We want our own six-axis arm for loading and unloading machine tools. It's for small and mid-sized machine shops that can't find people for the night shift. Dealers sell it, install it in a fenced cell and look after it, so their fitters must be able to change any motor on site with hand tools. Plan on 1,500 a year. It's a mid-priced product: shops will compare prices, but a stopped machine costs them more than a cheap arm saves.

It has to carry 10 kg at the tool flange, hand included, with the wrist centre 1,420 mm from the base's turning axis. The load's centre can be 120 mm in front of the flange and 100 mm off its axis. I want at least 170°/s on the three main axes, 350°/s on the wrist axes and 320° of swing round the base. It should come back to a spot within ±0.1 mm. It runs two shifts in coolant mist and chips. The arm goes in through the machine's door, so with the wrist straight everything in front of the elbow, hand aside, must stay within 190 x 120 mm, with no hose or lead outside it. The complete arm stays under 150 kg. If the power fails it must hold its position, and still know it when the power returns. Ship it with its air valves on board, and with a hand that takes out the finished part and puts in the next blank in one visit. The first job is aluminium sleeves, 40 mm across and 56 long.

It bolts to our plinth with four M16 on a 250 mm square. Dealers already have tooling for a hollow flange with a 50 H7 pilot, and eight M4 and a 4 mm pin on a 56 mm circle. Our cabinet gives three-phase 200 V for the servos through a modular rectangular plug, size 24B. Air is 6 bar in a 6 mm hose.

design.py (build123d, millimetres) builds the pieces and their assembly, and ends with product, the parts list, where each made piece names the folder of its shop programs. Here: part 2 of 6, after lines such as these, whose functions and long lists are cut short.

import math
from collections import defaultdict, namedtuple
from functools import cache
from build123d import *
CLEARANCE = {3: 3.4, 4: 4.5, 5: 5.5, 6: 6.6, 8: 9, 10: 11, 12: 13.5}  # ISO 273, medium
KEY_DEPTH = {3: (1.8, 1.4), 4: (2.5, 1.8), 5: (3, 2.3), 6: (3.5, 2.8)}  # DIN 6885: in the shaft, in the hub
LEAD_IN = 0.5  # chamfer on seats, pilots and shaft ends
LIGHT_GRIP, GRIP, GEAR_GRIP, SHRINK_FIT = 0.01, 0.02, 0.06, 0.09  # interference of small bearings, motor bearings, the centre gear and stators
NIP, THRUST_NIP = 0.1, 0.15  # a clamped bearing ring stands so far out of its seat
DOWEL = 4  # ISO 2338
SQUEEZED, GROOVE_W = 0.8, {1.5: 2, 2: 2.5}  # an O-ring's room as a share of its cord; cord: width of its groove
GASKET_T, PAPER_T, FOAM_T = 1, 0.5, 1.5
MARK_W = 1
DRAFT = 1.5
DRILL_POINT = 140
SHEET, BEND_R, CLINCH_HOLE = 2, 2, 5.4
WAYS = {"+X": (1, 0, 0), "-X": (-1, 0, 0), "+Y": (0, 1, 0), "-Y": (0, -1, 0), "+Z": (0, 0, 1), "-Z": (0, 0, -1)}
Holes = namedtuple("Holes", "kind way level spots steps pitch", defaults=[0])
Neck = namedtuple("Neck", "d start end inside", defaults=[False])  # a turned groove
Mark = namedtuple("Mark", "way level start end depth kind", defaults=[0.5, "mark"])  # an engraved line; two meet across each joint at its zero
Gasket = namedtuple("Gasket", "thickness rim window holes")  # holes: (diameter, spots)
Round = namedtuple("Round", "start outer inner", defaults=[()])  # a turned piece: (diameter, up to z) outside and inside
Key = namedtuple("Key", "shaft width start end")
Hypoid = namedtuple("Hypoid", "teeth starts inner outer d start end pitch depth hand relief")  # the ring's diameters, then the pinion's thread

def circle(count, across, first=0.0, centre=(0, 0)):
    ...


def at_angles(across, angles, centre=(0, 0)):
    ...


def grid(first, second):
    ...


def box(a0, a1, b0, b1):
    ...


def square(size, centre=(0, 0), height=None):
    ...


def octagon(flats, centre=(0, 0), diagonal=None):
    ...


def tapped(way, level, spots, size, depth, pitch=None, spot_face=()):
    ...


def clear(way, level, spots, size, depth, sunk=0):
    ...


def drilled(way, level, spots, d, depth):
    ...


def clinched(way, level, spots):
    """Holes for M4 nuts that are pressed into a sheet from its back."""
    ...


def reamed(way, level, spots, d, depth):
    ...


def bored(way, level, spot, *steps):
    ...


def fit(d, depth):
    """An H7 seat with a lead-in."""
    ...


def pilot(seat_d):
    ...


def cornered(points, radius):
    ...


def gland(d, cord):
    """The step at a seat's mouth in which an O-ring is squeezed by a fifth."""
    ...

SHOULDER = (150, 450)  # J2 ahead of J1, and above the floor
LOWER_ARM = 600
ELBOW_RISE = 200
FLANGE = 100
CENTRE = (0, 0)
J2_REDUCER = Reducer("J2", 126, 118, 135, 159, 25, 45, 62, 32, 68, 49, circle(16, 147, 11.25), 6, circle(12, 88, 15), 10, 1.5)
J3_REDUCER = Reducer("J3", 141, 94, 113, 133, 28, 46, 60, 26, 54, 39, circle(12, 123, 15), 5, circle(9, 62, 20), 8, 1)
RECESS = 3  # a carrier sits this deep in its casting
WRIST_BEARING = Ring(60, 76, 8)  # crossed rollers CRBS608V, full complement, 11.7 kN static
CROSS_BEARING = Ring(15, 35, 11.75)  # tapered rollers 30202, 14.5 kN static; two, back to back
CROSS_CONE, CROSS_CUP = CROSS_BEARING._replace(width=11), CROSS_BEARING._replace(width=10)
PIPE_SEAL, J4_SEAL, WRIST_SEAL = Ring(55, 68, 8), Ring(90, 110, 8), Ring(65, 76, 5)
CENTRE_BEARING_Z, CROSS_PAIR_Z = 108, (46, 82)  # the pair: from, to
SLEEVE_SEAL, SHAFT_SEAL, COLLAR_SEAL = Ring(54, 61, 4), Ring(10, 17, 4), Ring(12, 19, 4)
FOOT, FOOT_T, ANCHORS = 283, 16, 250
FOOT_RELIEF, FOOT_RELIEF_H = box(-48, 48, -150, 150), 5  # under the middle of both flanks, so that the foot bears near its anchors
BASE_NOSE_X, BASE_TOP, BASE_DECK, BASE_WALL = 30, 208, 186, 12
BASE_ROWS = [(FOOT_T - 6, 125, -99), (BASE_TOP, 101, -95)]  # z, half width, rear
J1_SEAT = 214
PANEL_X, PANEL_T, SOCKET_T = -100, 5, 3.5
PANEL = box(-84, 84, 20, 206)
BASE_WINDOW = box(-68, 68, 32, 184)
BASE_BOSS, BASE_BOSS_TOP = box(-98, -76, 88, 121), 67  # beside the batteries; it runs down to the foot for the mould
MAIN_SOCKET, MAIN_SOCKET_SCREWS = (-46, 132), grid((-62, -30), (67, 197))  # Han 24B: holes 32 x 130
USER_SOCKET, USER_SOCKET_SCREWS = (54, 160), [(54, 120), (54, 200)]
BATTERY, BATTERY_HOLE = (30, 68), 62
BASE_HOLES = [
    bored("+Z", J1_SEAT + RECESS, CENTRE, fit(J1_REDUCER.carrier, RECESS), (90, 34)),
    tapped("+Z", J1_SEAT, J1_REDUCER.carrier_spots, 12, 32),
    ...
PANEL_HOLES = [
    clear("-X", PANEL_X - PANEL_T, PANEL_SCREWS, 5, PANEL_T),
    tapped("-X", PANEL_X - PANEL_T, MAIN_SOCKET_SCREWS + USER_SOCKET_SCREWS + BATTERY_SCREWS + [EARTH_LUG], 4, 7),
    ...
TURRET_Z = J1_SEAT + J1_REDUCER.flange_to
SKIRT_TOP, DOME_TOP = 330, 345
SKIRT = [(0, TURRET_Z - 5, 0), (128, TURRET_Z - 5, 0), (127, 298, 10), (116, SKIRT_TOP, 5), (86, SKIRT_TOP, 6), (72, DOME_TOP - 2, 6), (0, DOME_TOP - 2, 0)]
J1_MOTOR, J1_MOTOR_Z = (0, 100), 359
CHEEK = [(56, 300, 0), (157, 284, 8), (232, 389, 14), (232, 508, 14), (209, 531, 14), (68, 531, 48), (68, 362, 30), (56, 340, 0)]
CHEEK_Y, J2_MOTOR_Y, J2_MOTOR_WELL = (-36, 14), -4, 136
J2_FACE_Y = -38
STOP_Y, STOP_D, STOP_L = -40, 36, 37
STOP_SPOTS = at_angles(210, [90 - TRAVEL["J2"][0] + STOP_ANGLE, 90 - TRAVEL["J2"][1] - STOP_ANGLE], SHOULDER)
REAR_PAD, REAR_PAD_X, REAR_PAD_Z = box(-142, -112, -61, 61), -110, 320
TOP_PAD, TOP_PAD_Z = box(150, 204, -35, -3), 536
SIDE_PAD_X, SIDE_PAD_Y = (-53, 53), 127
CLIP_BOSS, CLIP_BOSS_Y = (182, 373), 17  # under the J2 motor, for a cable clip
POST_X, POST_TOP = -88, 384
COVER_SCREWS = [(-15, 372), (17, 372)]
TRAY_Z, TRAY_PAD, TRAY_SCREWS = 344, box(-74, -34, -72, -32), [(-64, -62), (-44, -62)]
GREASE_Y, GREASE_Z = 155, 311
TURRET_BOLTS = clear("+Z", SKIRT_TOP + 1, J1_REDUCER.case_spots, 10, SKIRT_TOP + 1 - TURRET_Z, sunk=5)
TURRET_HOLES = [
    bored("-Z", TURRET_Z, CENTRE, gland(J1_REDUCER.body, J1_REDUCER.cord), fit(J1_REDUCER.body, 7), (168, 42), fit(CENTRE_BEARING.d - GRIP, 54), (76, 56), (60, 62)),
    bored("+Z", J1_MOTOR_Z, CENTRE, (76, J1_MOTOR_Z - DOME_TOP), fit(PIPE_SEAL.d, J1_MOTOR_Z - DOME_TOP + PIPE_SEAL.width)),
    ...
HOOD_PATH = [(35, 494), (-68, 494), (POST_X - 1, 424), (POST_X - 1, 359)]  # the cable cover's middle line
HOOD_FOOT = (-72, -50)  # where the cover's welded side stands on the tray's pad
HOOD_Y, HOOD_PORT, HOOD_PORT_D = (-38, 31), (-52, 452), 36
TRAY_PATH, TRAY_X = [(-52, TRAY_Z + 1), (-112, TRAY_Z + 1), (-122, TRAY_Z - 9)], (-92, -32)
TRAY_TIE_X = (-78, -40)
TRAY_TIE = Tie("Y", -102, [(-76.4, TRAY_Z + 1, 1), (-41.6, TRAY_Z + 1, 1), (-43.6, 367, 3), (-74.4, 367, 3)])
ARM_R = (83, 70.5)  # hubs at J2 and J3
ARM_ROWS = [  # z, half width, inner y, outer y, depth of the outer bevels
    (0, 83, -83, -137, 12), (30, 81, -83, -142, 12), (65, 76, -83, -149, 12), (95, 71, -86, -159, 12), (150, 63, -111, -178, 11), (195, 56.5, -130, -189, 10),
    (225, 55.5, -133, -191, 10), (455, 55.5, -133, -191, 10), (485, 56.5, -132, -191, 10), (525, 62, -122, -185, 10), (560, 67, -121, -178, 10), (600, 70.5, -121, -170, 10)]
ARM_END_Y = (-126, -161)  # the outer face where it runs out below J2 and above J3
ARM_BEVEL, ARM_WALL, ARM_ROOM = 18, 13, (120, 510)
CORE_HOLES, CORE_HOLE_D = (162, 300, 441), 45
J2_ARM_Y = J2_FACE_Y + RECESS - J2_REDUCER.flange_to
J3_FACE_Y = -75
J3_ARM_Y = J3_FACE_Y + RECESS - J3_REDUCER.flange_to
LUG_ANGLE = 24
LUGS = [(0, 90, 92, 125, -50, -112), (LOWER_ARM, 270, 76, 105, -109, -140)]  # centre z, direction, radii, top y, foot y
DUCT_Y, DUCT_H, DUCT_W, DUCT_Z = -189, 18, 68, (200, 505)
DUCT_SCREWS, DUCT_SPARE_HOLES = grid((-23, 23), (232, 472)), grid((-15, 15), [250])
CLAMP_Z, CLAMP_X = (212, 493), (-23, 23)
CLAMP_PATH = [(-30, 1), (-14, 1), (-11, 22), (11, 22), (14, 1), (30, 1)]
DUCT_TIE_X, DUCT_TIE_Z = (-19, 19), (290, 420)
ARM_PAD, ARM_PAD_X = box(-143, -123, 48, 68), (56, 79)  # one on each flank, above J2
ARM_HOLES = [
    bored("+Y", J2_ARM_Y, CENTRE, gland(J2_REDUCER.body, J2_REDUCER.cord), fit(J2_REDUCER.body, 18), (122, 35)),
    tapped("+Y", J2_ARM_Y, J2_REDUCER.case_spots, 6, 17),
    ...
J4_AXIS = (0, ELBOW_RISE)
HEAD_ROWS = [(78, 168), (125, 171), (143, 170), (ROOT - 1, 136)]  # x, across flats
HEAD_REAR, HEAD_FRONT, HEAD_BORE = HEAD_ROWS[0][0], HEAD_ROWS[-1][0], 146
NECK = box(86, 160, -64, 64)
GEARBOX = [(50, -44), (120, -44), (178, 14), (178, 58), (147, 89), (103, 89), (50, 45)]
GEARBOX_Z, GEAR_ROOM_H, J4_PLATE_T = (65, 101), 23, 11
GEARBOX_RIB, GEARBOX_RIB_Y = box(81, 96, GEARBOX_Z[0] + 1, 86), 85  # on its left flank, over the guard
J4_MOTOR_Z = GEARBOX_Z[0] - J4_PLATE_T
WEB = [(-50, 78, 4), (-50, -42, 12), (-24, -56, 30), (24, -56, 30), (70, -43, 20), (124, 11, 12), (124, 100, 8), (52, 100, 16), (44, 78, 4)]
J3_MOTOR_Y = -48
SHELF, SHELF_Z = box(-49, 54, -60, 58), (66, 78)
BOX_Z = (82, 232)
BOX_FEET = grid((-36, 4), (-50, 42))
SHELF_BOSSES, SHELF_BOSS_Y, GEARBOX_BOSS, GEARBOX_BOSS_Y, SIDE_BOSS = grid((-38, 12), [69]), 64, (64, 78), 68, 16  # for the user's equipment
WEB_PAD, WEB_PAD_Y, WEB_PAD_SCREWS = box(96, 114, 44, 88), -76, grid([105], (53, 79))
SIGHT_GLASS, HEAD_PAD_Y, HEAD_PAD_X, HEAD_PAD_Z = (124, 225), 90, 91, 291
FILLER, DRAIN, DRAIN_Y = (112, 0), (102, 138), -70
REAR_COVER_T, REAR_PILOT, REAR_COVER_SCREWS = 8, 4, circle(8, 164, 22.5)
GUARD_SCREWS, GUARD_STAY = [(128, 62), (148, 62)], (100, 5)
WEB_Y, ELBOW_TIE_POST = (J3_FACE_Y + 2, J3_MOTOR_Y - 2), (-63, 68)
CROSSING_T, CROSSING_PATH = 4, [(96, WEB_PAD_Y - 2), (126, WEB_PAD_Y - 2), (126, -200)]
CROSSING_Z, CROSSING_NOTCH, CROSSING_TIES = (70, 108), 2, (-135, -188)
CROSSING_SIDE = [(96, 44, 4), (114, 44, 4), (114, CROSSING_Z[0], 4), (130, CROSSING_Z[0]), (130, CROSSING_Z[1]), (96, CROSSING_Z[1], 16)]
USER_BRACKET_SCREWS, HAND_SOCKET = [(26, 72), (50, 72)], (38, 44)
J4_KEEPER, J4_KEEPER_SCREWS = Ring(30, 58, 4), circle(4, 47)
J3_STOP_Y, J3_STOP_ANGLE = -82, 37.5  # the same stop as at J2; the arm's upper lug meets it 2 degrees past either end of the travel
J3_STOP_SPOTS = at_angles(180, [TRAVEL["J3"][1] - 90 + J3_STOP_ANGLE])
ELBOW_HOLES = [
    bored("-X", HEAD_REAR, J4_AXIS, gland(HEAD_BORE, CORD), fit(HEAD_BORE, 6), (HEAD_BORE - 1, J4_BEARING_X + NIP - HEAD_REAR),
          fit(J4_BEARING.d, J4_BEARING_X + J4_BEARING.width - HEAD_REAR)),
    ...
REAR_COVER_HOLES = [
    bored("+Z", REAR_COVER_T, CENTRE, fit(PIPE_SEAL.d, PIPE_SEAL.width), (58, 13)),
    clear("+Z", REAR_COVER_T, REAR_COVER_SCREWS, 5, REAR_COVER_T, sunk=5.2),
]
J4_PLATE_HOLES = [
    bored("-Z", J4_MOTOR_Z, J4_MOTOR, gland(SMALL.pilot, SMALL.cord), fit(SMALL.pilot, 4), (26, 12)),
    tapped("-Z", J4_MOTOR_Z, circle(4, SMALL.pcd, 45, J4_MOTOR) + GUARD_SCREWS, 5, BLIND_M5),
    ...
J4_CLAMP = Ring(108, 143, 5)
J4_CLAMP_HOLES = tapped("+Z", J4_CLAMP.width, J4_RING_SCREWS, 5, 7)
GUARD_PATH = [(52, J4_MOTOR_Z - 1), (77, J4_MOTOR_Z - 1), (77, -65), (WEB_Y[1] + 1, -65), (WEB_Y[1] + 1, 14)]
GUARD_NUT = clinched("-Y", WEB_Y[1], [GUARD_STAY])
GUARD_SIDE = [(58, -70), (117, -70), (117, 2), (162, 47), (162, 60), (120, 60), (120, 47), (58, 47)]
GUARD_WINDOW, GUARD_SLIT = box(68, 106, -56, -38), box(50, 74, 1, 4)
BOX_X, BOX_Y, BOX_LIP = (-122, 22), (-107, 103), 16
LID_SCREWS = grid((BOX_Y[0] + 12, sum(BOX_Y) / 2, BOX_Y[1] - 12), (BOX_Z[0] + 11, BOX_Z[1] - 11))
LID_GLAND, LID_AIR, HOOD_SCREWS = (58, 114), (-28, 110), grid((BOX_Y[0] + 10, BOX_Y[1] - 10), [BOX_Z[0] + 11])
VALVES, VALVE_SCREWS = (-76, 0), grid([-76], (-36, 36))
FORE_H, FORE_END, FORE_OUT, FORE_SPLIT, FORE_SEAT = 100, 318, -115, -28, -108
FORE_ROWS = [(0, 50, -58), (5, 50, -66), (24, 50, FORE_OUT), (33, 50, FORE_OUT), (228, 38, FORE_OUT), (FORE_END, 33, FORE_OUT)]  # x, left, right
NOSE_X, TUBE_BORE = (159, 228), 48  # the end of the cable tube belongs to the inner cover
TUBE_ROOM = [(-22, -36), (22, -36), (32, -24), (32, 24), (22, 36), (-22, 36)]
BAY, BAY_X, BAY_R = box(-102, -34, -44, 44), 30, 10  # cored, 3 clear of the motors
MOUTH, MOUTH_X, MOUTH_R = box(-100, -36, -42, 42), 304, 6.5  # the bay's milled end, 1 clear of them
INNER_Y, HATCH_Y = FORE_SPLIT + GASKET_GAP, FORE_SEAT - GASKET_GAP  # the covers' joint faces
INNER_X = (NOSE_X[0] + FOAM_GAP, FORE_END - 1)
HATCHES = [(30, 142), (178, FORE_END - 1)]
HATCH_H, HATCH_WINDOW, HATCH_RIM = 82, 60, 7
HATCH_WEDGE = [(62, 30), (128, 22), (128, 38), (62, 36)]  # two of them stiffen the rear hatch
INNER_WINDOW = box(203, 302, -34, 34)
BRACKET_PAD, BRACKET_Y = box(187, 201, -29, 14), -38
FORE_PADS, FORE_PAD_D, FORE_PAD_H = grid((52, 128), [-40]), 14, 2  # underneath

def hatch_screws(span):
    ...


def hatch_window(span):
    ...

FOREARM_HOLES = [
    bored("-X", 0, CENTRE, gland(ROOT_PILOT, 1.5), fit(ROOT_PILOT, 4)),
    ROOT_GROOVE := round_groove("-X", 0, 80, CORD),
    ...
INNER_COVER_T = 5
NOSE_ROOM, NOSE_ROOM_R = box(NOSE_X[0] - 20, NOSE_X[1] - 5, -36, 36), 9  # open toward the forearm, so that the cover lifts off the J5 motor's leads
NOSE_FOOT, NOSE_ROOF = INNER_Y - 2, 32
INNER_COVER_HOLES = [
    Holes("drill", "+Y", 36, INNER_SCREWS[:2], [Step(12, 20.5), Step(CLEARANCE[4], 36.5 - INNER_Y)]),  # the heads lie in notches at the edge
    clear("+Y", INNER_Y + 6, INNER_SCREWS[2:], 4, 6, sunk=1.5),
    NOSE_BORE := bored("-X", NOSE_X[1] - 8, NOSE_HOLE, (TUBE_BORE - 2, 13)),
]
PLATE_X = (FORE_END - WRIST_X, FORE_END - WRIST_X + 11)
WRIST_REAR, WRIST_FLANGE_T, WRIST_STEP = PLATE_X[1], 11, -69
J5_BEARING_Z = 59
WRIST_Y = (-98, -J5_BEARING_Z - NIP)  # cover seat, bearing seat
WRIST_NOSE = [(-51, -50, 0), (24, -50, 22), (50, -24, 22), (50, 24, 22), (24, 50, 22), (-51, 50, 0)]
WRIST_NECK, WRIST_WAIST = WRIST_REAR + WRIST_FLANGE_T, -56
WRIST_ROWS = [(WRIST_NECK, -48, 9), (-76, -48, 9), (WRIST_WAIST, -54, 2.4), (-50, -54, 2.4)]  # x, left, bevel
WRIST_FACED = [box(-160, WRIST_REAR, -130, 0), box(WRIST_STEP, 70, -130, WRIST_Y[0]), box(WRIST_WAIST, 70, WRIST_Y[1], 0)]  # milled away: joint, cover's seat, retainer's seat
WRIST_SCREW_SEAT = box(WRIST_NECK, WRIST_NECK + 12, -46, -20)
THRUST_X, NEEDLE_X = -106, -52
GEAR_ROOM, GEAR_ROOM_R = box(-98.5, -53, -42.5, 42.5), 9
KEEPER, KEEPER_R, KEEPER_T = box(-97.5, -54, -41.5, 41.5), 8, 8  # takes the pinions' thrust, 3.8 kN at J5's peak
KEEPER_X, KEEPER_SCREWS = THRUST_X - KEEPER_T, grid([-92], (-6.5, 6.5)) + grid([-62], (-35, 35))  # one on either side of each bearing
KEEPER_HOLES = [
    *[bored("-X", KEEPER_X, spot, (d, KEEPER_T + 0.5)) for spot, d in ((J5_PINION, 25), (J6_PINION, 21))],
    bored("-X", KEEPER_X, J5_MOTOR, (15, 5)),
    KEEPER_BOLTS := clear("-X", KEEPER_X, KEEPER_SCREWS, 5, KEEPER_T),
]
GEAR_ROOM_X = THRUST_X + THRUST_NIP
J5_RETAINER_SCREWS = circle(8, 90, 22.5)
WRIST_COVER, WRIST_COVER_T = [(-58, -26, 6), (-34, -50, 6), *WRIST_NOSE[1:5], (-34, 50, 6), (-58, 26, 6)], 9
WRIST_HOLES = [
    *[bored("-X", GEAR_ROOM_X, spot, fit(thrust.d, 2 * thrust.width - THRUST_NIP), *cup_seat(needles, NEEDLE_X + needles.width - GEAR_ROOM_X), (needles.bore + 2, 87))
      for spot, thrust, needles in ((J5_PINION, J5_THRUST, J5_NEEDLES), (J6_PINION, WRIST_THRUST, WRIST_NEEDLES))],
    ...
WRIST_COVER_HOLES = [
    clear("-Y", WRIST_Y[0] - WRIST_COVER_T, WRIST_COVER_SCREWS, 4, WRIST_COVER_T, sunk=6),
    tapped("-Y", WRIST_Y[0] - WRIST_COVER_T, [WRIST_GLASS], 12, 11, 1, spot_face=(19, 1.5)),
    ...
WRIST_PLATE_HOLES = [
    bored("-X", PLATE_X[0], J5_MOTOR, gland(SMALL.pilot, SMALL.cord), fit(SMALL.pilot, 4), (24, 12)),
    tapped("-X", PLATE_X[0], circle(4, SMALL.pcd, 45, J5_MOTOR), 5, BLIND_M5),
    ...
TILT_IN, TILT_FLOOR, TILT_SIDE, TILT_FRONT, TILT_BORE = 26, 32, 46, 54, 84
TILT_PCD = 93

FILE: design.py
TILT_SCREWS = at_angles(TILT_PCD, [67.5, 112.5, 157.5, 202.5, 247.5, 292.5])
TILT_DOWELS, TILT_DOWEL_L, TILT_DOWEL_DEPTH = circle(2, TILT_PCD, 78), 10, 6  # they carry J5's torque from the hub
TILT_HOLES = [
    bored("-Y", -TILT_SIDE, CENTRE, gland(TILT_BORE, 1), fit(TILT_BORE, TILT_SIDE - TILT_FLOOR)),
    bored("+X", TILT_FRONT, CENTRE, gland(TILT_BORE, 1), fit(TILT_BORE, TILT_FRONT - TILT_FLOOR), fit(SLEEVE_SEAL.d, TILT_FRONT - TILT_FLOOR + SLEEVE_SEAL.width), (56, 32)),
    TILT_BOLTS := clear("+Y", -TILT_IN + 1, TILT_SCREWS, 4, 21, sunk=5.5),
    J6_HOUSING_BOLTS := clear("-X", TILT_IN - 1, [(-a, b) for a, b in TILT_SCREWS], 4, 29, sunk=4),
    reamed("-Y", -TILT_SIDE, TILT_DOWELS, DOWEL, TILT_DOWEL_DEPTH),
]
CROSS_LAND, HUB_NOSE = (CROSS_PAIR_Z[0] + CROSS_BEARING.width, CROSS_PAIR_Z[1] - CROSS_BEARING.width), (39, CROSS_PAIR_Z[1])  # from, to; diameter, end
CROSS_SPACER = (CROSS_PAIR_Z[0] + CROSS_CONE.width, CROSS_PAIR_Z[1] - CROSS_CONE.width)
CROSS_COLLAR, CROSS_END = 19, 94  # across the inner rings' abutments; where the J6 ring gear's hub ends
HUB_SHOULDER, J5_RING_FOOT = 65, 65.5
J5_HUB = Round(43, [(pilot(TILT_BORE), TILT_SIDE), (100, 51), (WRIST_SEAL.bore, J5_BEARING_Z), (WRIST_BEARING.bore, HUB_SHOULDER), (pilot(HUB_NOSE[0]), HUB_NOSE[1])],
               [(CROSS_BEARING.d - LIGHT_GRIP, CROSS_LAND[0]), (30, CROSS_LAND[1]), (CROSS_BEARING.d - LIGHT_GRIP, HUB_NOSE[1])])
J5_RING_PCD = 49
J5_RING_SCREWS, J5_ZERO = circle(8, J5_RING_PCD), ((0, 49.7), (0, 51))
J5_RING_DOWELS, J5_RING_DOWEL_L = circle(2, J5_RING_PCD, 22.5), 8  # they carry J5's torque to the hub
J5_HUB_HOLES = [
    tapped("-Z", TILT_SIDE, TILT_SCREWS, 4, 7),
    reamed("-Z", TILT_SIDE, TILT_DOWELS, DOWEL, TILT_DOWEL_L - TILT_DOWEL_DEPTH + 0.3),  # the reamer stops short, and the lip it leaves keeps the dowel in
    tapped("+Z", HUB_SHOULDER, J5_RING_SCREWS, 4, 7),
    reamed("+Z", HUB_SHOULDER, J5_RING_DOWELS, DOWEL, J5_RING_DOWEL_L / 2),
    Mark("+Z", 51, *J5_ZERO, 2.5),
]
J5_RETAINER = Round(52, [(100, J5_BEARING_Z)], [(WRIST_SEAL.d, 57), (70, J5_BEARING_Z)])
J5_RETAINER_HOLES = [clear("-Z", J5_RETAINER.start, J5_RETAINER_SCREWS, 3, 7, sunk=3.3), Mark("-Z", J5_RETAINER.start, *J5_ZERO, 2.5)]
J6_BEARING_X, J6_CAP_SCREWS = 70, circle(8, 84)
J6_HOUSING = Round(51, [(pilot(TILT_BORE), TILT_FRONT), (100, 64), (92, 78 - NIP)], [(70, J6_BEARING_X), (WRIST_BEARING.d, 78 - SQUEEZED), (gland(WRIST_BEARING.d, 1).d, 78 - NIP)])
J6_HOUSING_HOLES = [tapped("-Z", TILT_FRONT, J6_HOUSING_BOLTS.spots, 4, 6.2), tapped("+Z", 78 - NIP, J6_CAP_SCREWS, 3, 6)]
J6_CAP = Round(78, [(92, 89)], [(70, 83), (WRIST_SEAL.d, 89)])
J6_ZERO = 11.25  # between the screws of cap and flange
J6_CAP_HOLES = [clear("+Z", 89, J6_CAP_SCREWS, 3, 11, sunk=3.5), Mark("+Z", 89, *at_angles(80, [J6_ZERO]), *at_angles(88, [J6_ZERO]))]
TOOL_FLANGE = Round(TILT_IN, [(SLEEVE_SEAL.bore, 33), (56, 42), (58, 70.2), (WRIST_BEARING.bore, 78), (WRIST_SEAL.bore, 89), (63, FLANGE)], [(50, FLANGE)])
FLANGE_THREAD, FLANGE_KEY = (56, 1, 33, 39.5), Key(58, 3, 46, 66)  # size, pitch, from, to
TOOL_SCREWS, TOOL_PIN = circle(8, 56, 22.5), at_angles(56, [90])
TOOL_FLANGE_HOLES = [tapped("+Z", FLANGE, TOOL_SCREWS, 4, 8), reamed("+Z", FLANGE, TOOL_PIN, DOWEL, 6), Mark("+Z", FLANGE, *at_angles(62.4, [J6_ZERO]), *at_angles(65, [J6_ZERO]), 2.5)]
WEAR_RING = Round(TILT_IN - 3, [(52.5, TILT_IN), (50.8, 40)], [(45, 40)])
WEAR_RING_NECK, FLANGE_NECK = Neck(pilot(50), TILT_IN, 37.5), Neck(51, 37.3, 40.5, inside=True)  # the ring's barb snaps into the flange

# Hypoid and bevel sets
J4_HYPOID = Hypoid(teeth=54, starts=3, inner=90, outer=120, d=16, start=74, end=102, pitch=5.8, depth=2.4, hand=-1, relief=0.33)
# J5's thread has a root of 12, and a lead steep enough for the load to drive it back when the brake drops at speed.
J5_HYPOID = Hypoid(teeth=37, starts=1, inner=58, outer=78, d=15, start=88, end=112, pitch=4.7, depth=1.3, hand=-1, relief=0.1)
J6_HYPOID = Hypoid(teeth=86, starts=2, inner=58, outer=78, d=13.8, start=88, end=112, pitch=2, depth=0.9, hand=-1, relief=0.07)
HYPOID_FLANK, HYPOID_CREST, TIP_GAP = 20, 0.25, 0.2  # degrees; the thread's crest as a share of its pitch
RUN_OUT = 7  # a pinion's thread grows shallow over this length and ends in the full shank
J5_RING_FLOOR = 70  # its screws' heads pass under the pinion
BEVEL_TEETH, BEVEL_MODULE, BEVEL_FACE, BEVEL_BACKLASH = 40, 2, 8, 0.03
J4_PINION_KEY, J5_PINION_KEY, SUN_KEY = Key(15, 4, 2, 16), Key(12, 4, 2, 16), Key(70, 6, 88, 102)
SPLINE_TEETH, SPLINE_D = 17, (13.2, 14.8)  # DIN 5480 15 x 0.8, tight on its flanks, between cross shaft and J6 ring gear

# ---------------------------------------------------------------- Hand: z = 0 on the tool flange

POST_PILOT = 72
POST = Round(-3, [(pilot(50), 0), (72, 74), (98, 82), (pilot(POST_PILOT), 85)], [(40, 6), (64, 85)])
POST_SCREWS, POST_PIN = circle(4, 85, 45), at_angles(85, [180])
POST_HOLES = [clear("-Z", 0, TOOL_SCREWS, 4, 6), reamed("-Z", 0, TOOL_PIN, DOWEL, 7), tapped("+Z", 82, POST_SCREWS, 5, 10), reamed("+Z", 82, POST_PIN, DOWEL, 5)]
BLOCK, BLOCK_Z = 100, (82, 148)
GRIPPER_Z, GRIPPER_D, GRIPPER_H = sum(BLOCK_Z) / 2, 62, 38
GRIPPER_WAYS, GRIPPER_PINION = ("+X", "-Y"), 12
GRIPPER_SCREWS, GRIPPER_PINS = grid((-12, 12), (-21, 21)), grid((-22, 22), [0])
BLOCK_HOLES = [
    bored("-Z", BLOCK_Z[0], CENTRE, fit(POST_PILOT, 4), (64, 54)),
    reamed("-Z", BLOCK_Z[0], POST_PIN, DOWEL, 6),
    POST_BOLTS := clear("+Z", BLOCK_Z[1], POST_SCREWS, 5, BLOCK_Z[1] - BLOCK_Z[0], sunk=24),
    *[holes for way, level in zip(GRIPPER_WAYS, (BLOCK / 2, -BLOCK / 2)) for holes in (
        tapped(way, level, [(b, GRIPPER_Z + a) for a, b in GRIPPER_SCREWS], 5, 11), drilled(way, level, [(0, GRIPPER_Z)], 20, 24),
        reamed(way, level, [(b, GRIPPER_Z + a) for a, b in GRIPPER_PINS], DOWEL, 5))],
]
JAW_OPEN, JAW_SPARE = 5, 1  # a jaw's travel each way from where it grips the work
JAW_TOP, JAW_SCREWS = GRIPPER_H + 2, grid((7, 15), [0])
SLEEVE = Round(0, [(40, 56)], [(28, 56)])  # the work piece
JAW_W, FINGER_SLOT = 12, 1.5  # the finger's foot straddles the jaw
FINGER = [(3, -FINGER_SLOT), (29, -FINGER_SLOT), (29, 20), (25, 36), (17, 36), (3, 9)]
FINGER_W = 16
FINGER_HOLES = clear("+Z", 7, JAW_SCREWS, 4, 7)


# ---------------------------------------------------------------- Features

def sign(way):
    return 1 if way[0] == "+" else -1


def point(axis, level, a, b):
    return {"X": (level, a, b), "Y": (a, level, b), "Z": (a, b, level)}[axis[-1]]


def seat(way, level, spot=CENTRE, spin=0):
    """The place of a piece that stands on a face, with its z along the way."""
    return Plane(point(way, level, *spot), x_dir=(0, 1, 0) if way[1] == "X" else (1, 0, 0), z_dir=WAYS[way]).location * Rot(0, 0, spin)


def plane(axis, level):
    return {"X": Plane.YZ, "Y": Plane.XZ, "Z": Plane.XY}[axis].offset(-level if axis == "Y" else level)


def outline(axis, level, points, radius=0):
    """A sketch of a polygon with round corners; a third number in a point is that corner's own radius."""
    with BuildSketch(plane(axis, level)) as sketch:
        Polygon(*[p[:2] for p in points], align=None)
        radii = [p[2] if len(p) > 2 else radius for p in points]
        for r in sorted(set(radii) - {0}):
            fillet([sketch.vertices().sort_by_distance((*p[:2], 0))[0] for p, own in zip(points, radii) if own == r], r)
    return sketch.sketch


def beside(path, by, closed=False):
    """The path moved to its left."""
    moved = []
    for k, p in enumerate(path):
        legs = [(path[k - 1], p)] * (closed or k > 0) + [(p, path[(k + 1) % len(path)])] * (closed or k < len(path) - 1)
        normals = [Vector(a[1] - b[1], b[0] - a[0]).normalized() for a, b in legs]
        mitre = (normals[0] + normals[-1]) * (by / (1 + normals[0].dot(normals[-1])))
        moved.append((p[0] + mitre.X, p[1] + mitre.Y, *p[2:]))
    return moved


def crowned(points, draft=1.2):
    """The polygon with a ridge where the mould's parting crosses it."""
    ridged = []
    for a, b in zip(points, points[1:] + points[:1]):
        out = math.copysign(abs(a[1]) * math.tan(math.radians(draft)), a[0] - sum(p[0] for p in points) / len(points))
        ridged += [a, (a[0] + out, 0, 0)] if a[1] * b[1] < 0 else [a]
    return ridged


def inset(points, by):
    area = sum(a[0] * b[1] - a[1] * b[0] for a, b in zip(points, points[1:] + points[:1]))
    return beside(points, by if area > 0 else -by, closed=True)


def prism(axis, start, end, points, radius=0, mode=Mode.ADD):
    extrude(outline(axis, min(start, end), points, radius), abs(end - start), dir=WAYS["+" + axis], mode=mode)


def rod(axis, start, end, d, spots=(CENTRE,), mode=Mode.ADD):
    with Locations(*[seat("+" + axis, (start + end) / 2, spot) for spot in spots]):
        Cylinder(d / 2, abs(end - start), mode=mode)


def boss(axis, foot, top, points, radius, edge=0, draft=DRAFT, both=False, mode=Mode.ADD):
    """A cast pad that narrows from its foot, with the edge of its top (or both edges) rounded."""
    with BuildPart() as pad:
        if draft:
            loft([outline(axis, foot, points, radius), outline(axis, top, inset(points, abs(top - foot) * math.tan(math.radians(draft))), radius)], ruled=True)
        else:
            prism(axis, foot, top, points, radius)
        if edge:
            ends = pad.faces().sort_by(Axis((0, 0, 0), point(axis, top - foot, 0, 0)))
            fillet(ends[-1].edges() + (ends[0].edges() if both else []), edge)
    add(pad.part, mode=mode)


def spin(points, radius=0, mode=Mode.ADD):
    """Revolves (r, z) points about z."""
    revolve(outline("Y", 0, points, radius), Axis.Z, mode=mode)


def contour(start, steps, outside, edge=LEAD_IN):
    """(r, z) along the outside or the bore of a turned piece, with a chamfer on every edge that stands out."""
    out, points = 1 if outside else -1, []
    for k, (d, end) in enumerate(steps):
        rises = [min(edge, out * (d - steps[n][0]) / 4) if 0 <= n < len(steps) else edge for n in (k - 1, k + 1)]
        first, last = (max(round(c, 1), 0) for c in rises)
        points += [(d / 2 - out * first, start), (d / 2, start + first)][not first:] + [(d / 2, end - last), (d / 2 - out * last, end)][not last:]
        start = end
    return points


def turn(shape, edge=LEAD_IN):
    bore = contour(shape.start, shape.inner, False, edge) if shape.inner else [(0, shape.start), (0, shape.outer[-1][1])]
    spin(contour(shape.start, shape.outer, True, edge) + bore[::-1])


def wrap(circles, by=0):
    """Start, middle and end of each arc of a line that is wrapped round the circles, so far outside them."""
    if len(circles) == 1:
        circles, normals = circles * 2, [0, 180]
    else:
        normals = [math.degrees(math.atan2(q[1] - p[1], q[0] - p[0]) - math.acos((p[2] - q[2]) / math.dist(p[:2], q[:2]))) for p, q in zip(circles, circles[1:] + circles[:1])]
    return [at_angles(2 * (r + by), [first, first + (last - first) % 360 / 2, last], (a, b)) for (a, b, r), first, last in zip(circles, normals[-1:] + normals, normals)]


def wrapped(axis, level, circles, by=0):
    arcs = wrap(circles, by)
    with BuildSketch(plane(axis, level)) as sketch:
        with BuildLine():
            for arc, following in zip(arcs, arcs[1:] + arcs[:1]):
                ThreePointArc(*arc)
                if len(circles) > 1:
                    Line(arc[-1], following[0])
        make_face()
    return sketch.sketch


def band(way, level, circles, inner, outer, height):
    """A closed strip that follows the wrapped line."""
    with BuildPart() as strip:
        extrude(wrapped(way[1], level, circles, outer), height, dir=WAYS[way])
        extrude(wrapped(way[1], level, circles, inner), height, dir=WAYS[way], mode=Mode.SUBTRACT)
    return strip.part


def engraving(mark):
    with BuildPart() as line:
        extrude(wrapped(mark.way[1], mark.level, [(*spot, MARK_W / 2) for spot in (mark.start, mark.end)]), mark.depth, both=True)
    return line.part


def drill(*patterns):
    cuts = [band(g.way, g.level, g.circles, -GROOVE_W[g.cord] / 2, GROOVE_W[g.cord] / 2, -SQUEEZED * g.cord) for g in patterns if g.kind == "groove"]
    cuts += [engraving(mark) for mark in patterns if mark.kind == "mark"]
    for holes in [h for h in patterns if isinstance(h, Holes)]:
        points, top = [(0, 0)], 0
        for d, depth, lead in holes.steps:
            points += [(d / 2 + LEAD_IN, -top), (d / 2, -top - LEAD_IN)] if lead else [(d / 2, -top)]
            points.append((d / 2, -depth))
            top = depth
        tip = 0 if holes.kind == "bore" else d / 2 / math.tan(math.radians(DRILL_POINT / 2))
        with BuildPart() as hole:
            spin(points + [(0, -top - tip)])
        cuts += [seat(holes.way, holes.level, spot) * hole.part for spot in holes.spots]
    if cuts:
        add(cuts, mode=Mode.SUBTRACT)


def key_slot(key, level):
    with BuildSketch(plane("X", level)) as slot:
        with Locations((0, (key.start + key.end) / 2)):
            SlotOverall(key.end - key.start, key.width, rotation=90)
    return slot.sketch


def key_seat(key):
    extrude(key_slot(key, key.shaft / 2 - KEY_DEPTH[key.width][0]), key.width, mode=Mode.SUBTRACT)


def keyway(bore, width, start, end):
    prism("Z", start, end, box(0, bore / 2 + KEY_DEPTH[width][1], -width / 2, width / 2), mode=Mode.SUBTRACT)


def fold(axis, start, end, path, thickness=SHEET):
    """Sheet bent along a middle line, at an inside radius of one thickness."""
    turns = [0, *[math.copysign(1, (b[0] - a[0]) * (c[1] - b[1]) - (b[1] - a[1]) * (c[0] - b[0])) for a, b, c in zip(path, path[1:], path[2:])], 0]
    left, right = ([(*p, (1 if t == side else 2) * thickness * abs(t)) for p, t in zip(beside(path, side * thickness / 2), turns)] for side in (1, -1))
    prism(axis, start, end, left + right[::-1])


def smooth(rows, count):
    """Rows at even steps, on curves that pass through the given ones and never overshoot them."""
    steps = [math.hypot(b[0] - a[0], b[1] - a[1]) for a, b in zip(rows, rows[1:])]
    rates = [[(v - u) / h for u, v in zip(a, b)] for a, b, h in zip(rows, rows[1:], steps)]
    slopes = [rates[0], *([2 * p * q / (p + q) if p * q > 0 else 0 for p, q in zip(a, b)] for a, b in zip(rates, rates[1:])), rates[-1]]
    even = []
    for i in range(count):
        s, k = i * sum(steps) / (count - 1), 0
        while k < len(steps) - 1 and s > steps[k]:
            s, k = s - steps[k], k + 1
        t, h = s / steps[k], steps[k]
        even.append([(1 + 2 * t) * (1 - t) ** 2 * a + t * (1 - t) ** 2 * h * p + t * t * (3 - 2 * t) * b + t * t * (t - 1) * h * q
                     for a, b, p, q in zip(rows[k], rows[k + 1], slopes[k], slopes[k + 1])])
    return even


# ---------------------------------------------------------------- Castings: stock is what the foundry leaves on machined faces

def base_section(z, half, rear, corner):
    with BuildSketch(plane("Z", z)) as section:
        with BuildLine():
            FilletPolyline((BASE_NOSE_X, half), (rear, half), (rear, -half), (BASE_NOSE_X, -half), radius=corner)
            ThreePointArc((BASE_NOSE_X, -half), (BASE_NOSE_X + half, 0), (BASE_NOSE_X, half))
        make_face()
    return section.sketch


def base_body(wall, bottom, top):
    """A half cone with straight flanks, cut flat in front."""
    (z0, half0, rear0), (z1, half1, rear1) = BASE_ROWS
    with BuildPart() as body:
        shares = [(z, (z - z0) / (z1 - z0)) for z in (bottom, top)]
        loft([base_section(z, half0 + (half1 - half0) * s - wall, rear0 + (rear1 - rear0) * s + 1.5 * wall, 26 - wall) for z, s in shares], ruled=True)
        fillet(body.faces().sort_by(Axis.Z)[-1].edges(), 6)
        prism("Y", -FOOT, FOOT, [(139 - wall, -10), (FOOT, -10), (FOOT, 220), (134 - wall, 220)], mode=Mode.SUBTRACT)
    return body.part


def base_casting(stock=0):
    h = FOOT / 2
    side = [(PANEL_X + 1, 92, 0), (-h, 98, 10), (-h, h, 18), (-62, h, 10), (-48, 128, 10), (42, 128, 10), (56, h, 10), (h, h, 18)]
    with BuildPart() as base:
        boss("Z", -stock, FOOT_T, side + [(x, -y, r) for x, y, r in side[::-1]], 0)
        add(base_body(0, BASE_ROWS[0][0], BASE_TOP))
        spin([(0, BASE_TOP - 10), (94, BASE_TOP - 10), (93, J1_SEAT + RECESS + stock), (0, J1_SEAT + RECESS + stock)])
        boss("Z", 150, J1_SEAT + 1, box(96, 135, -10, 10), 4, edge=2)  # the optional J1 stop, bolted under the turret, meets this lug
        boss("Z", FOOT_T - 2, BASE_BOSS_TOP, BASE_BOSS, 6, edge=5)
        boss("Z", -stock, BASE_TOP - 1, box(PANEL_X - 12, -60, -90, 90), 3)
        prism("Y", -91, 91, [(PANEL_X - 20, -10), (PANEL_X - 2.4 * stock, -10), (PANEL_X - stock, 220), (PANEL_X - 20, 220)], mode=Mode.SUBTRACT)
        add(base_body(BASE_WALL, -8, BASE_DECK), mode=Mode.SUBTRACT)
        prism("X", PANEL_X - 10, -70, BASE_WINDOW, 10, Mode.SUBTRACT)
    return base.part


def make_base():
    with BuildPart() as base:
        add(base_casting())
        prism("Z", 0, FOOT_RELIEF_H, FOOT_RELIEF, mode=Mode.SUBTRACT)
        drill(*BASE_HOLES)
    return base.part


def turret_casting(stock=0):
    foot = SKIRT[0][1]
    with BuildPart() as turret:
        spin(SKIRT)
        spin([(0, SKIRT_TOP), (45, SKIRT_TOP), (44, DOME_TOP + 2), (0, DOME_TOP + 2)])
        boss("Y", CHEEK_Y[0], CHEEK_Y[1], CHEEK, 0, edge=6, draft=0, both=True)
        boss("Z", 285, 311, [(80, -84), (156, -44), (156, 30), (80, 84)], 14, edge=5)
        rod("Y", CHEEK_Y[0] + 8, J2_FACE_Y - stock, 134, [SHOULDER])
        rod("Y", CHEEK_Y[1] - 7, STOP_Y - stock, STOP_D + 2, STOP_SPOTS)
        boss("Z", 520, TOP_PAD_Z + stock, TOP_PAD, 6)
        prism("Y", CHEEK_Y[1] - 2, CLIP_BOSS_Y, square(24, CLIP_BOSS, 16), 4)
        prism("Y", J2_MOTOR_Y + stock, CHEEK_Y[1] + 1, square(J2_MOTOR_WELL - 2 * stock, SHOULDER), 12, Mode.SUBTRACT)
        # J1 motor table, and the pinion's well under it
        boss("Z", J1_MOTOR_Z + stock, 322, square(134, J1_MOTOR), 14, edge=9, draft=0)
        boss("Z", 326, foot, box(-50, 50, 60, 154), 26, draft=18)
        rod("Y", 120, GREASE_Y, 26, [(0, GREASE_Z)])
        boss("Z", foot, REAR_PAD_Z + stock, REAR_PAD, 8)
        prism("Z", REAR_PAD_Z + stock, SKIRT_TOP, box(-150, REAR_PAD_X, -70, 70), mode=Mode.SUBTRACT)
        for x in SIDE_PAD_X:
            prism("Y", -SIDE_PAD_Y, SIDE_PAD_Y, [(x - 19, foot, 0), (x + 19, foot, 0), (x + 18, 306, 7), (x - 18, 306, 7)])
        boss("Z", SKIRT_TOP - 2, TRAY_Z + stock, TRAY_PAD, 6)
        boss("Z", SKIRT_TOP - 2, POST_TOP, box(POST_X - 3.5, -68, -27, 27), 4, edge=2)
        prism("Z", foot, TURRET_Z - stock, square(400), mode=Mode.SUBTRACT)
        if not stock:
            prism("Y", -40, 30, box(POST_X - 10, POST_X, 356, POST_TOP + 1), mode=Mode.SUBTRACT)
    return turret.part


def make_turret():
    with BuildPart() as turret:
        add(turret_casting())
        drill(*TURRET_HOLES, TURRET_BOLTS)
    return turret.part


def arm_section(z, half, inner, outer, bevel):
    """A box with two bevels outside, crowned on both faces for draft."""
    flat, crown, r = half - min(ARM_BEVEL, 0.4 * half), math.tan(math.radians(1.2)), min(6, half / 6)
    with BuildSketch(plane("Z", z)) as section:
        with BuildLine():
            for side in (1, -1):
                points = [Vector(side * x, y) for x, y in [(0, inner), (half, inner - half * crown), (half, outer + bevel), (flat, outer + flat * crown), (0, outer)]]
                last = points[0]
                for before, corner, after in zip(points, points[1:], points[2:]):
                    start, end = (corner + (p - corner).normalized() * r for p in (before, after))
                    Line(last, start)
                    last = Bezier(start, corner, end) @ 1
                Line(last, points[-1])
        make_face()
    return section.sketch


def arm_rows():
    """The arm's rows, closed by a round hub at each end."""
    ends = []
    for (z, _, inner, outer, bevel), radius, last, way in zip((ARM_ROWS[0], ARM_ROWS[-1]), ARM_R, ARM_END_Y, (-1, 1)):
        hub = []
        for angle in (15, 30, 45, 58, 70, 82):
            along, half = radius * math.sin(math.radians(angle)), radius * math.cos(math.radians(angle))
            lost = 0.85 * bevel * max(0, 1 - (radius - along) / ARM_BEVEL)
            hub.append((z + way * along, half, inner, outer + (last - outer) * along / radius + lost, bevel - lost))
        ends.append(hub)
    return smooth(ends[0][::-1] + ARM_ROWS + ends[1], 48)


def arm_room(wall):
    with BuildPart() as room:
        loft([arm_section(z, half - wall, inner - wall, outer + wall, bevel - 3) for z, half, inner, outer, bevel in arm_rows() if ARM_ROOM[0] < z < ARM_ROOM[1]])
    return room.part


def lower_arm_casting(stock=0):
    with BuildPart() as arm:
        loft([arm_section(*row) for row in arm_rows()])
        rod("Y", J2_ARM_Y + stock, J2_ARM_Y - 12, J2_REDUCER.flange + 1)
        rod("Y", J3_ARM_Y + stock, J3_ARM_Y - 12, J3_REDUCER.flange + 1, [(0, LOWER_ARM)])
        for z, way, near, far, top, foot in LUGS:
            fan = [way + LUG_ANGLE * k for k in (-1, 0, 1)]
            corners = at_angles(2 * far, fan, (0, z)) + at_angles(2 * near, fan[::-1], (0, z))
            boss("Y", foot, top, [(*p, r) for p, r in zip(corners, (7, far, 7, 7, near, 7))], 0, edge=4, draft=0)
        for side in (1, -1):
            boss("X", side * ARM_PAD_X[0], side * ARM_PAD_X[1], ARM_PAD, 5, edge=2)
        add(arm_room(ARM_WALL), mode=Mode.SUBTRACT)
        rod("Y", -100, -152, CORE_HOLE_D, grid([0], CORE_HOLES), Mode.SUBTRACT)
    return arm.part


def make_lower_arm():
    with BuildPart() as arm:
        add(lower_arm_casting())
        drill(*ARM_HOLES)
    return arm.part

def elbow_casting(stock=0):
    rows = [(HEAD_REAR - stock, HEAD_ROWS[0][1]), *HEAD_ROWS[1:-1], (HEAD_FRONT + stock, HEAD_ROWS[-1][1] - 0.9 * stock)]
    with BuildPart() as casing:
        loft([outline("X", x, octagon(flats, J4_AXIS), 14) for x, flats in rows], ruled=True)
        prism("Z", GEARBOX_Z[1] - 5, 150, NECK, 22)
        boss("Z", GEARBOX_Z[0] - stock, GEARBOX_Z[1], GEARBOX, 12, edge=7, draft=0)
        prism("Z", GEARBOX_Z[0] + 2, GEARBOX_Z[1] - 2, box(54, 120, -56, -30))
        boss("Y", *WEB_Y, WEB, 0, edge=3, draft=0, both=True)
        rod("Y", J3_FACE_Y + 6, J3_FACE_Y - stock, 102)
        prism("Y", J3_MOTOR_Y - 6, J3_MOTOR_Y + stock, square(92), 10)
        boss("Z", *SHELF_Z, SHELF, 8, edge=3, draft=0, both=True)
        prism("X", SHELF[0][0] + 5, SHELF[0][0] - 3 - stock, box(18, 59, SHELF_Z[0] - 0.5, SHELF_Z[1] + 0.5), 2)
        rod("Z", SHELF_Z[1] - 4, BOX_Z[0] + stock, 20, BOX_FEET)
        boss("Z", 275, HEAD_PAD_Z + stock, box(HEAD_REAR + 2, 136, -28, 28), 6)
        prism("Y", -HEAD_PAD_Y - stock, HEAD_PAD_Y + stock, square(20, (HEAD_PAD_X, ELBOW_RISE), 68), 5)
        rod("Y", 70, HEAD_PAD_Y + stock, 36, [SIGHT_GLASS])
        rod("Y", -50, DRAIN_Y - stock, 22, [DRAIN])
        rod("Y", WEB_Y[0] + 5, J3_STOP_Y - stock, STOP_D + 4, J3_STOP_SPOTS)
        for spot in SHELF_BOSSES:
            prism("Y", SHELF[2][1] - 5, SHELF_BOSS_Y, square(SIDE_BOSS, spot), 3)
        rod("Y", GEARBOX[-1][1], GEARBOX_BOSS_Y, SIDE_BOSS, [GEARBOX_BOSS])
        prism("Y", GEARBOX[-1][1], GEARBOX_RIB_Y, GEARBOX_RIB, 5)
        prism("Y", WEB_Y[0] + 2, WEB_PAD_Y, WEB_PAD, 8)
    return casing.part


def make_elbow_casing():
    with BuildPart() as casing:
        add(elbow_casting())
        drill(*ELBOW_HOLES)
    return casing.part


def fore_section(left, right, bevel=None):
    """Across the forearm: flat above and below, bevelled on the tube's side, three facets outside."""
    h, bevel = FORE_H / 2, left - 20 if bevel is None else bevel
    half = [(left, h - bevel, 10 if bevel > 8 else 2), (left - bevel, h, 6 if bevel > 8 else 2), (right + 9, h, 4), (right, 22, 10)]
    return half + [(y, -z, r) for y, z, r in half[::-1]]


WRIST_JOINT = fore_section(FORE_SPLIT + 1, FORE_OUT, 3)  # it goes on the forearm with liquid gasket


def fore_skin(stock=0):
    rows = [(-stock, *FORE_ROWS[0][1:])] * bool(stock) + FORE_ROWS[:-1] + [(FORE_END + stock, *FORE_ROWS[-1][1:])]
    loft([outline("X", x, crowned(fore_section(left, right))) for x, left, right in rows], ruled=True)


def forearm_casting(stock=0):
    with BuildPart() as forearm:
        fore_skin(stock)
        with Locations(*[seat("-Z", -FORE_H / 2, spot) for spot in FORE_PADS]):
            Cone(FORE_PAD_D / 2 + 1, FORE_PAD_D / 2 - 1, 2 * FORE_PAD_H)
        prism("Z", -FORE_H, FORE_H, box(NOSE_X[0] + stock, FORE_END + 10, FORE_SPLIT + stock, 60), mode=Mode.SUBTRACT)
        rod("X", -10, BAY_X + 10, TUBE_BORE, mode=Mode.SUBTRACT)
        prism("X", BAY_X, NOSE_X[0] + 10, TUBE_ROOM, 10, Mode.SUBTRACT)
        prism("X", BAY_X, MOUTH_X, BAY, BAY_R, Mode.SUBTRACT)
        prism("X", MOUTH_X, FORE_END + 10, inset(MOUTH, stock), MOUTH_R, Mode.SUBTRACT)
        prism("Y", -40, 0, box(36, 112, -8, 32), 10, Mode.SUBTRACT)  # the motors' leads pass into the tube
        prism("Y", -40, -20, INNER_WINDOW, 8, Mode.SUBTRACT)
        prism("Y", -32, BRACKET_Y - stock, BRACKET_PAD, 6.5)
        for start, end in HATCHES:
            prism("Z", -FORE_H, FORE_H, box(start - 0.5 + stock, end + 0.5 - stock if end < NOSE_X[0] else end + 20, -130, FORE_SEAT - stock), mode=Mode.SUBTRACT)
            prism("Y", -120, -95, hatch_window((start, end)), mode=Mode.SUBTRACT)
    return forearm.part


def make_forearm():
    with BuildPart() as forearm:
        add(forearm_casting())
        drill(*FOREARM_HOLES)
    return forearm.part


def nose_room():
    with BuildPart() as room:
        boss("Y", NOSE_FOOT, NOSE_ROOF, NOSE_ROOM, NOSE_ROOM_R, edge=8, draft=2)
    return room.part


def inner_cover_casting(stock=0):
    """Drawn off its joint face; the flanks lean in by the draft"""
    y, rear, front, foot = INNER_Y + INNER_COVER_T, INNER_X[0] - stock, INNER_X[1], INNER_Y - 3
    with BuildPart() as cover:
        fore_skin()
        side = [(rear - 1.2 * stock, INNER_Y - stock), (front, INNER_Y - stock), (front, y), (NOSE_X[1] + 4, y, 2), (NOSE_X[1] - 2, 60), (rear, 60)]
        prism("Z", -FORE_H, FORE_H, side, mode=Mode.INTERSECT)
        boss("Y", foot, 60, box(0, front, -FORE_H / 2, FORE_H / 2), 0, mode=Mode.INTERSECT)
        add(nose_room(), mode=Mode.SUBTRACT)
    return cover.part


def make_inner_cover():
    with BuildPart() as cover:
        add(inner_cover_casting())
        drill(*INNER_COVER_HOLES)
    return cover.part


def nose_gasket():
    """Between the cable tube's end and the inner cover"""
    (x0, left0, _), (x1, left1, _) = FORE_ROWS[3:5]
    side = fore_section(left0 + (left1 - left0) * (NOSE_X[0] - x0) / (x1 - x0), FORE_OUT)
    return Gasket(FOAM_T, [*side[:2], (FORE_SPLIT + GASKET_T, FORE_H / 2, 1), (FORE_SPLIT + GASKET_T, -FORE_H / 2, 1), *side[-2:]], cornered(TUBE_ROOM, 10), [])


def hatch_holes(span):
    return clear("-Y", FORE_OUT - 1, hatch_screws(span), 4, 8, sunk=4)


def hatch_casting(span, stock=0):
    rim = box(*span, -HATCH_H / 2, HATCH_H / 2)
    with BuildPart() as hatch:
        loft([outline("Y", HATCH_Y + stock, rim, 5), outline("Y", HATCH_Y - 3.5, inset(rim, 0.2), 5), outline("Y", FORE_OUT - 3, box(span[0] + 14, span[1] - 14, -20, 20), 5)], ruled=True)
        if span == HATCHES[0]:
            for side in (1, -1):
                boss("Y", HATCH_Y - 3, FORE_OUT - 2, [(x, side * z) for x, z in HATCH_WEDGE], 1.5, draft=10)
    return hatch.part


def make_hatch(span):
    with BuildPart() as hatch:
        add(hatch_casting(span))
        drill(hatch_holes(span))
    return hatch.part


def face_off(plan, stock):
    """Takes away what lies in the plan. Stock that stays is thickest at the parting, z = 0, for draft."""
    if stock:
        ridge = FORE_H / 2 * math.tan(math.radians(DRAFT))
        loft([outline("Z", z, inset(plan, stock + more)) for z, more in ((-FORE_H, -ridge), (0, ridge), (FORE_H, -ridge))], ruled=True, mode=Mode.SUBTRACT)
    else:
        prism("Z", -FORE_H, FORE_H, plan, mode=Mode.SUBTRACT)


def wrist_housing_casting(stock=0):
    """Parted along its middle, like the forearm; every wall falls away from there."""
    with BuildPart() as housing:
        prism("X", WRIST_REAR - 5, WRIST_NECK + 5, crowned(WRIST_JOINT, DRAFT))
        face_off(box(WRIST_NECK, 0, -130, 0), 2)
        loft([outline("X", x, crowned(fore_section(left, FORE_OUT, bevel), DRAFT)) for x, left, bevel in WRIST_ROWS], ruled=True)
        prism("Y", WRIST_Y[0] - 5, WRIST_Y[1] + 5, crowned(WRIST_NOSE, DRAFT))
        for plan in WRIST_FACED:
            face_off(plan, stock)
    return housing.part


def make_wrist_housing():
    with BuildPart() as housing:
        add(wrist_housing_casting())
        face_off(WRIST_SCREW_SEAT, 0)
        prism("X", WRIST_REAR, GEAR_ROOM_X, GEAR_ROOM, GEAR_ROOM_R, Mode.SUBTRACT)
        drill(*WRIST_HOLES)
    return housing.part


def wrist_cover_casting(stock=0):
    y = WRIST_Y[0]
    with BuildPart() as cover:
        loft([outline("Y", y + stock, WRIST_COVER), outline("Y", y - 3.5, inset(WRIST_COVER, 0.2)), outline("Y", y - WRIST_COVER_T, inset(WRIST_COVER, 8))], ruled=True)
    return cover.part


def make_wrist_cover():
    with BuildPart() as cover:
        add(wrist_cover_casting())
        drill(*WRIST_COVER_HOLES)
    return cover.part


def tilt_body_casting(stock=0):
    with BuildPart() as body:
        boss("X", TILT_FRONT + stock, TILT_IN, octagon(FORE_H), 14, edge=2, draft=0)
        boss("Y", -TILT_SIDE - stock, -TILT_IN, octagon(FORE_H - 0.5), 14, edge=2, draft=0)
        for z in (-37, 32):
            prism("Z", z, z + 5, [(-26, -TILT_IN - 3), (TILT_IN + 3, -TILT_IN - 3), (TILT_IN + 3, 8), (TILT_IN - 2, 8), (8, -14, 20), (-26, -TILT_IN + 2)])
        prism("Y", -60, -TILT_SIDE - stock, square(2 * FORE_H), mode=Mode.SUBTRACT)
    return body.part


def make_tilt_body():
    with BuildPart() as body:
        add(tilt_body_casting())
        drill(*TILT_HOLES)
    return body.part


# ---------------------------------------------------------------- Sheet metal

def make_connector_plate():
    with BuildPart() as plate:
        prism("X", PANEL_X - PANEL_T, PANEL_X, PANEL, 5)
        for window in (square(35, MAIN_SOCKET, 112), square(22, USER_SOCKET, 56), square(BATTERY_HOLE, BATTERY)):
            prism("X", PANEL_X - PANEL_T, PANEL_X, window, 3, Mode.SUBTRACT)
        drill(*PANEL_HOLES)
    return plate.part


def make_cable_cover():
    (front, top), (knee, _), (rear, waist), (_, bottom) = HOOD_PATH
    right, left = HOOD_Y
    with BuildPart() as cover:
        fold("Y", right + SHEET, left - 4, HOOD_PATH)
        fold("X", knee + 4, front, [(0, top), (left - 1, top), (left - 1, waist)])
        prism("Y", left - SHEET, left, [(front, top - 6), (knee, top - 6), (rear, waist), (rear, bottom + 22), (front, bottom + 22)])
        rod("X", rear - SHEET, rear + SHEET, CLEARANCE[6], COVER_SCREWS, Mode.SUBTRACT)
        rod("Y", left - SHEET, left, HOOD_PORT_D, [HOOD_PORT], Mode.SUBTRACT)
    return cover.part


def make_cover_side():
    """Welded to the cable cover's top and back; its foot carries a hand that leans on the cover."""
    front, knee, waist, bottom = beside(HOOD_PATH, -SHEET / 2)
    with BuildPart() as side:
        prism("Y", HOOD_Y[0], HOOD_Y[0] + SHEET, [(*front, 0), knee, waist, (*bottom, 0), (HOOD_FOOT[0], TRAY_Z), (HOOD_FOOT[1], TRAY_Z), (HOOD_FOOT[1], waist[1], 10), (front[0], waist[1])], BEND_R + SHEET)
    return side.part


def make_cable_tray():
    with BuildPart() as tray:
        fold("X", *TRAY_X, TRAY_PATH)
        rod("Z", TRAY_Z - 1, TRAY_Z + 3, CLEARANCE[6], TRAY_SCREWS, Mode.SUBTRACT)
        rod("Z", TRAY_Z - 1, TRAY_Z + 3, 5, grid(TRAY_TIE_X, [TRAY_TIE.level]), Mode.SUBTRACT)
    return tray.part


DUCT_HOLES = clinched("-Y", DUCT_Y - DUCT_H - SHEET, grid(CLAMP_X, CLAMP_Z))


def make_arm_cover():
    x, y = DUCT_W / 2 - 1, DUCT_Y - DUCT_H - 1
    with BuildPart() as cover:
        fold("Z", *DUCT_Z, [(-x, DUCT_Y - 3), (-x, y), (x, y), (x, DUCT_Y - 3)])
        rod("Y", y - SHEET, y + SHEET, CLEARANCE[6], DUCT_SCREWS, Mode.SUBTRACT)
        rod("Y", y - SHEET, y + SHEET, 5, grid(DUCT_TIE_X, DUCT_TIE_Z) + DUCT_SPARE_HOLES, Mode.SUBTRACT)
        drill(DUCT_HOLES)
    return cover.part


def make_cable_clamp():
    with BuildPart() as clamp:
        fold("Y", -8, 8, CLAMP_PATH)
        rod("Z", -1, 3, CLEARANCE[4], grid(CLAMP_X, [0]), Mode.SUBTRACT)
    return clamp.part


def make_harness_bracket():
    with BuildPart() as bracket:
        fold("Z", CROSSING_SIDE[0][1], CROSSING_Z[1], CROSSING_PATH, CROSSING_T)
        prism("Y", CROSSING_PATH[-1][1], WEB_PAD_Y, CROSSING_SIDE, mode=Mode.INTERSECT)
        for spot in grid(CROSSING_TIES, CROSSING_Z):
            prism("X", 120, 130, square(6, spot, 2 * CROSSING_NOTCH), 1, Mode.SUBTRACT)
        drill(clear("-Y", WEB_PAD_Y - CROSSING_T, WEB_PAD_SCREWS, 6, CROSSING_T))
    return bracket.part


def make_motor_guard():
    with BuildPart() as guard:
        fold("X", GUARD_SIDE[0][0], GUARD_SIDE[3][0], GUARD_PATH)
        prism("Y", -60, 90, GUARD_SIDE, mode=Mode.INTERSECT)
        prism("Y", 70, 90, GUARD_WINDOW, 3, Mode.SUBTRACT)
        prism("Y", 70, 90, GUARD_SLIT, 1, Mode.SUBTRACT)
        rod("Z", J4_MOTOR_Z - 3, J4_MOTOR_Z + 1, CLEARANCE[5], GUARD_SCREWS, Mode.SUBTRACT)
        drill(GUARD_NUT)
    return guard.part


BRACKET_X = SHELF[0][0] - 3 - SHEET
SOCKET_HOLE = drilled("-X", BRACKET_X, [HAND_SOCKET], 20.5, SHEET)
LID_X = BOX_X[0] - SHEET
LID_HOLES = [clear("-X", LID_X, LID_SCREWS, 4, SHEET), drilled("-X", LID_X, [LID_GLAND], 20.5, SHEET), drilled("-X", LID_X, [LID_AIR], 12.5, SHEET)]
FLOOR_HOLES = [clinched("-X", BOX_X[0], LID_SCREWS[::2]), clinched("+Z", BOX_Z[0] + SHEET, VALVE_SCREWS), clinched("+X", BOX_X[1] - SHEET, HOOD_SCREWS)]
ROOF_HOLES = clinched("-X", BOX_X[0], LID_SCREWS[1::2])


def make_socket_bracket():
    with BuildPart() as bracket:
        prism("X", BRACKET_X, BRACKET_X + SHEET, box(19, 57, 26, SHELF_Z[1]), 5)
        drill(clear("-X", BRACKET_X, USER_BRACKET_SCREWS, 4, SHEET), SOCKET_HOLE)
    return bracket.part


def make_box_wall():
    with BuildPart() as wall:
        fold("Z", *BOX_Z, [(BOX_X[0], BOX_Y[0] + 1), (BOX_X[1] - 1, BOX_Y[0] + 1), (BOX_X[1] - 1, BOX_Y[1] - 1), (BOX_X[0], BOX_Y[1] - 1)])
        rod("X", BOX_X[1] - 5, BOX_X[1] + 1, HOOD_PORT_D, [J4_AXIS], Mode.SUBTRACT)  # the hand's lines leave for the hollow forearm
        drill(clear("+X", BOX_X[1], HOOD_SCREWS, 4, SHEET))
    return wall.part


def make_box_floor():
    z, rear, front = BOX_Z[0] + 1, BOX_X[0] + 1, BOX_X[1] - SHEET - 1
    with BuildPart() as floor:
        fold("Y", BOX_Y[0] + SHEET + 0.3, BOX_Y[1] - SHEET - 0.3, [(front - 3, z), (rear, z), (rear, z + BOX_LIP)])
        fold("Y", BOX_Y[0] + 4, BOX_Y[1] - 4, [(front - 20, z), (front, z), (front, z + BOX_LIP)])
        drill(clear("+Z", BOX_Z[0] + SHEET, BOX_FEET, 6, SHEET), *FLOOR_HOLES)
    return floor.part


def make_box_roof():
    z, sides = BOX_Z[1] - 1, (BOX_Y[0] + SHEET, BOX_Y[1] - SHEET)
    with BuildPart() as roof:
        fold("Y", *sides, [(BOX_X[1] - SHEET, z), (BOX_X[0] + 1, z), (BOX_X[0] + 1, z - BOX_LIP)])
        prism("Z", *BOX_Z, box(BOX_X[0] - 10, BOX_X[1] - SHEET, *sides), BEND_R, Mode.INTERSECT)
        drill(ROOF_HOLES)
    return roof.part


def make_box_lid():
    with BuildPart() as lid:
        prism("X", LID_X, BOX_X[0], box(*BOX_Y, *BOX_Z), 3)
        drill(*LID_HOLES)
    return lid.part


def make_j4_clamp_ring():
    with BuildPart() as ring:
        rod("Z", 0, J4_CLAMP.width, J4_CLAMP.d)
        rod("Z", 0, J4_CLAMP.width, J4_CLAMP.bore, mode=Mode.SUBTRACT)
        drill(J4_CLAMP_HOLES)
    return ring.part


def make_gasket(gasket):
    with BuildPart() as sheet:
        prism("Z", 0, gasket.thickness, gasket.rim)
        prism("Z", 0, gasket.thickness, gasket.window, mode=Mode.SUBTRACT)
        for d, spots in gasket.holes:
            rod("Z", 0, gasket.thickness, d, spots, Mode.SUBTRACT)
    return sheet.part


def make_j4_keeper():
    with BuildPart() as keeper:
        rod("Z", 0, J4_KEEPER.width, J4_KEEPER.d)
        rod("Z", 0, J4_KEEPER.width, J4_KEEPER.bore, mode=Mode.SUBTRACT)
        drill(clear("+Z", J4_KEEPER.width, J4_KEEPER_SCREWS, 4, J4_KEEPER.width))
    return keeper.part


# ---------------------------------------------------------------- Milled and turned pieces

def make_wrist_keeper():
    with BuildPart() as keeper:
        prism("X", KEEPER_X, THRUST_X, KEEPER, KEEPER_R)
        drill(*KEEPER_HOLES)
    return keeper.part


def make_rear_cover():
    with BuildPart() as cover:
        prism("Z", 0, REAR_COVER_T, octagon(HEAD_ROWS[0][1]), 14)
        turn(Round(-REAR_PILOT, [(pilot(HEAD_BORE), 1)]))
        drill(*REAR_COVER_HOLES)
    return cover.part


def make_j4_motor_plate():
    with BuildPart() as plate:
        prism("Z", J4_MOTOR_Z, GEARBOX_Z[0], GEARBOX, 12)
        drill(*J4_PLATE_HOLES)
    return plate.part


def make_wrist_motor_plate():
    with BuildPart() as plate:
        prism("X", *PLATE_X, WRIST_JOINT)
        drill(*WRIST_PLATE_HOLES)
    return plate.part
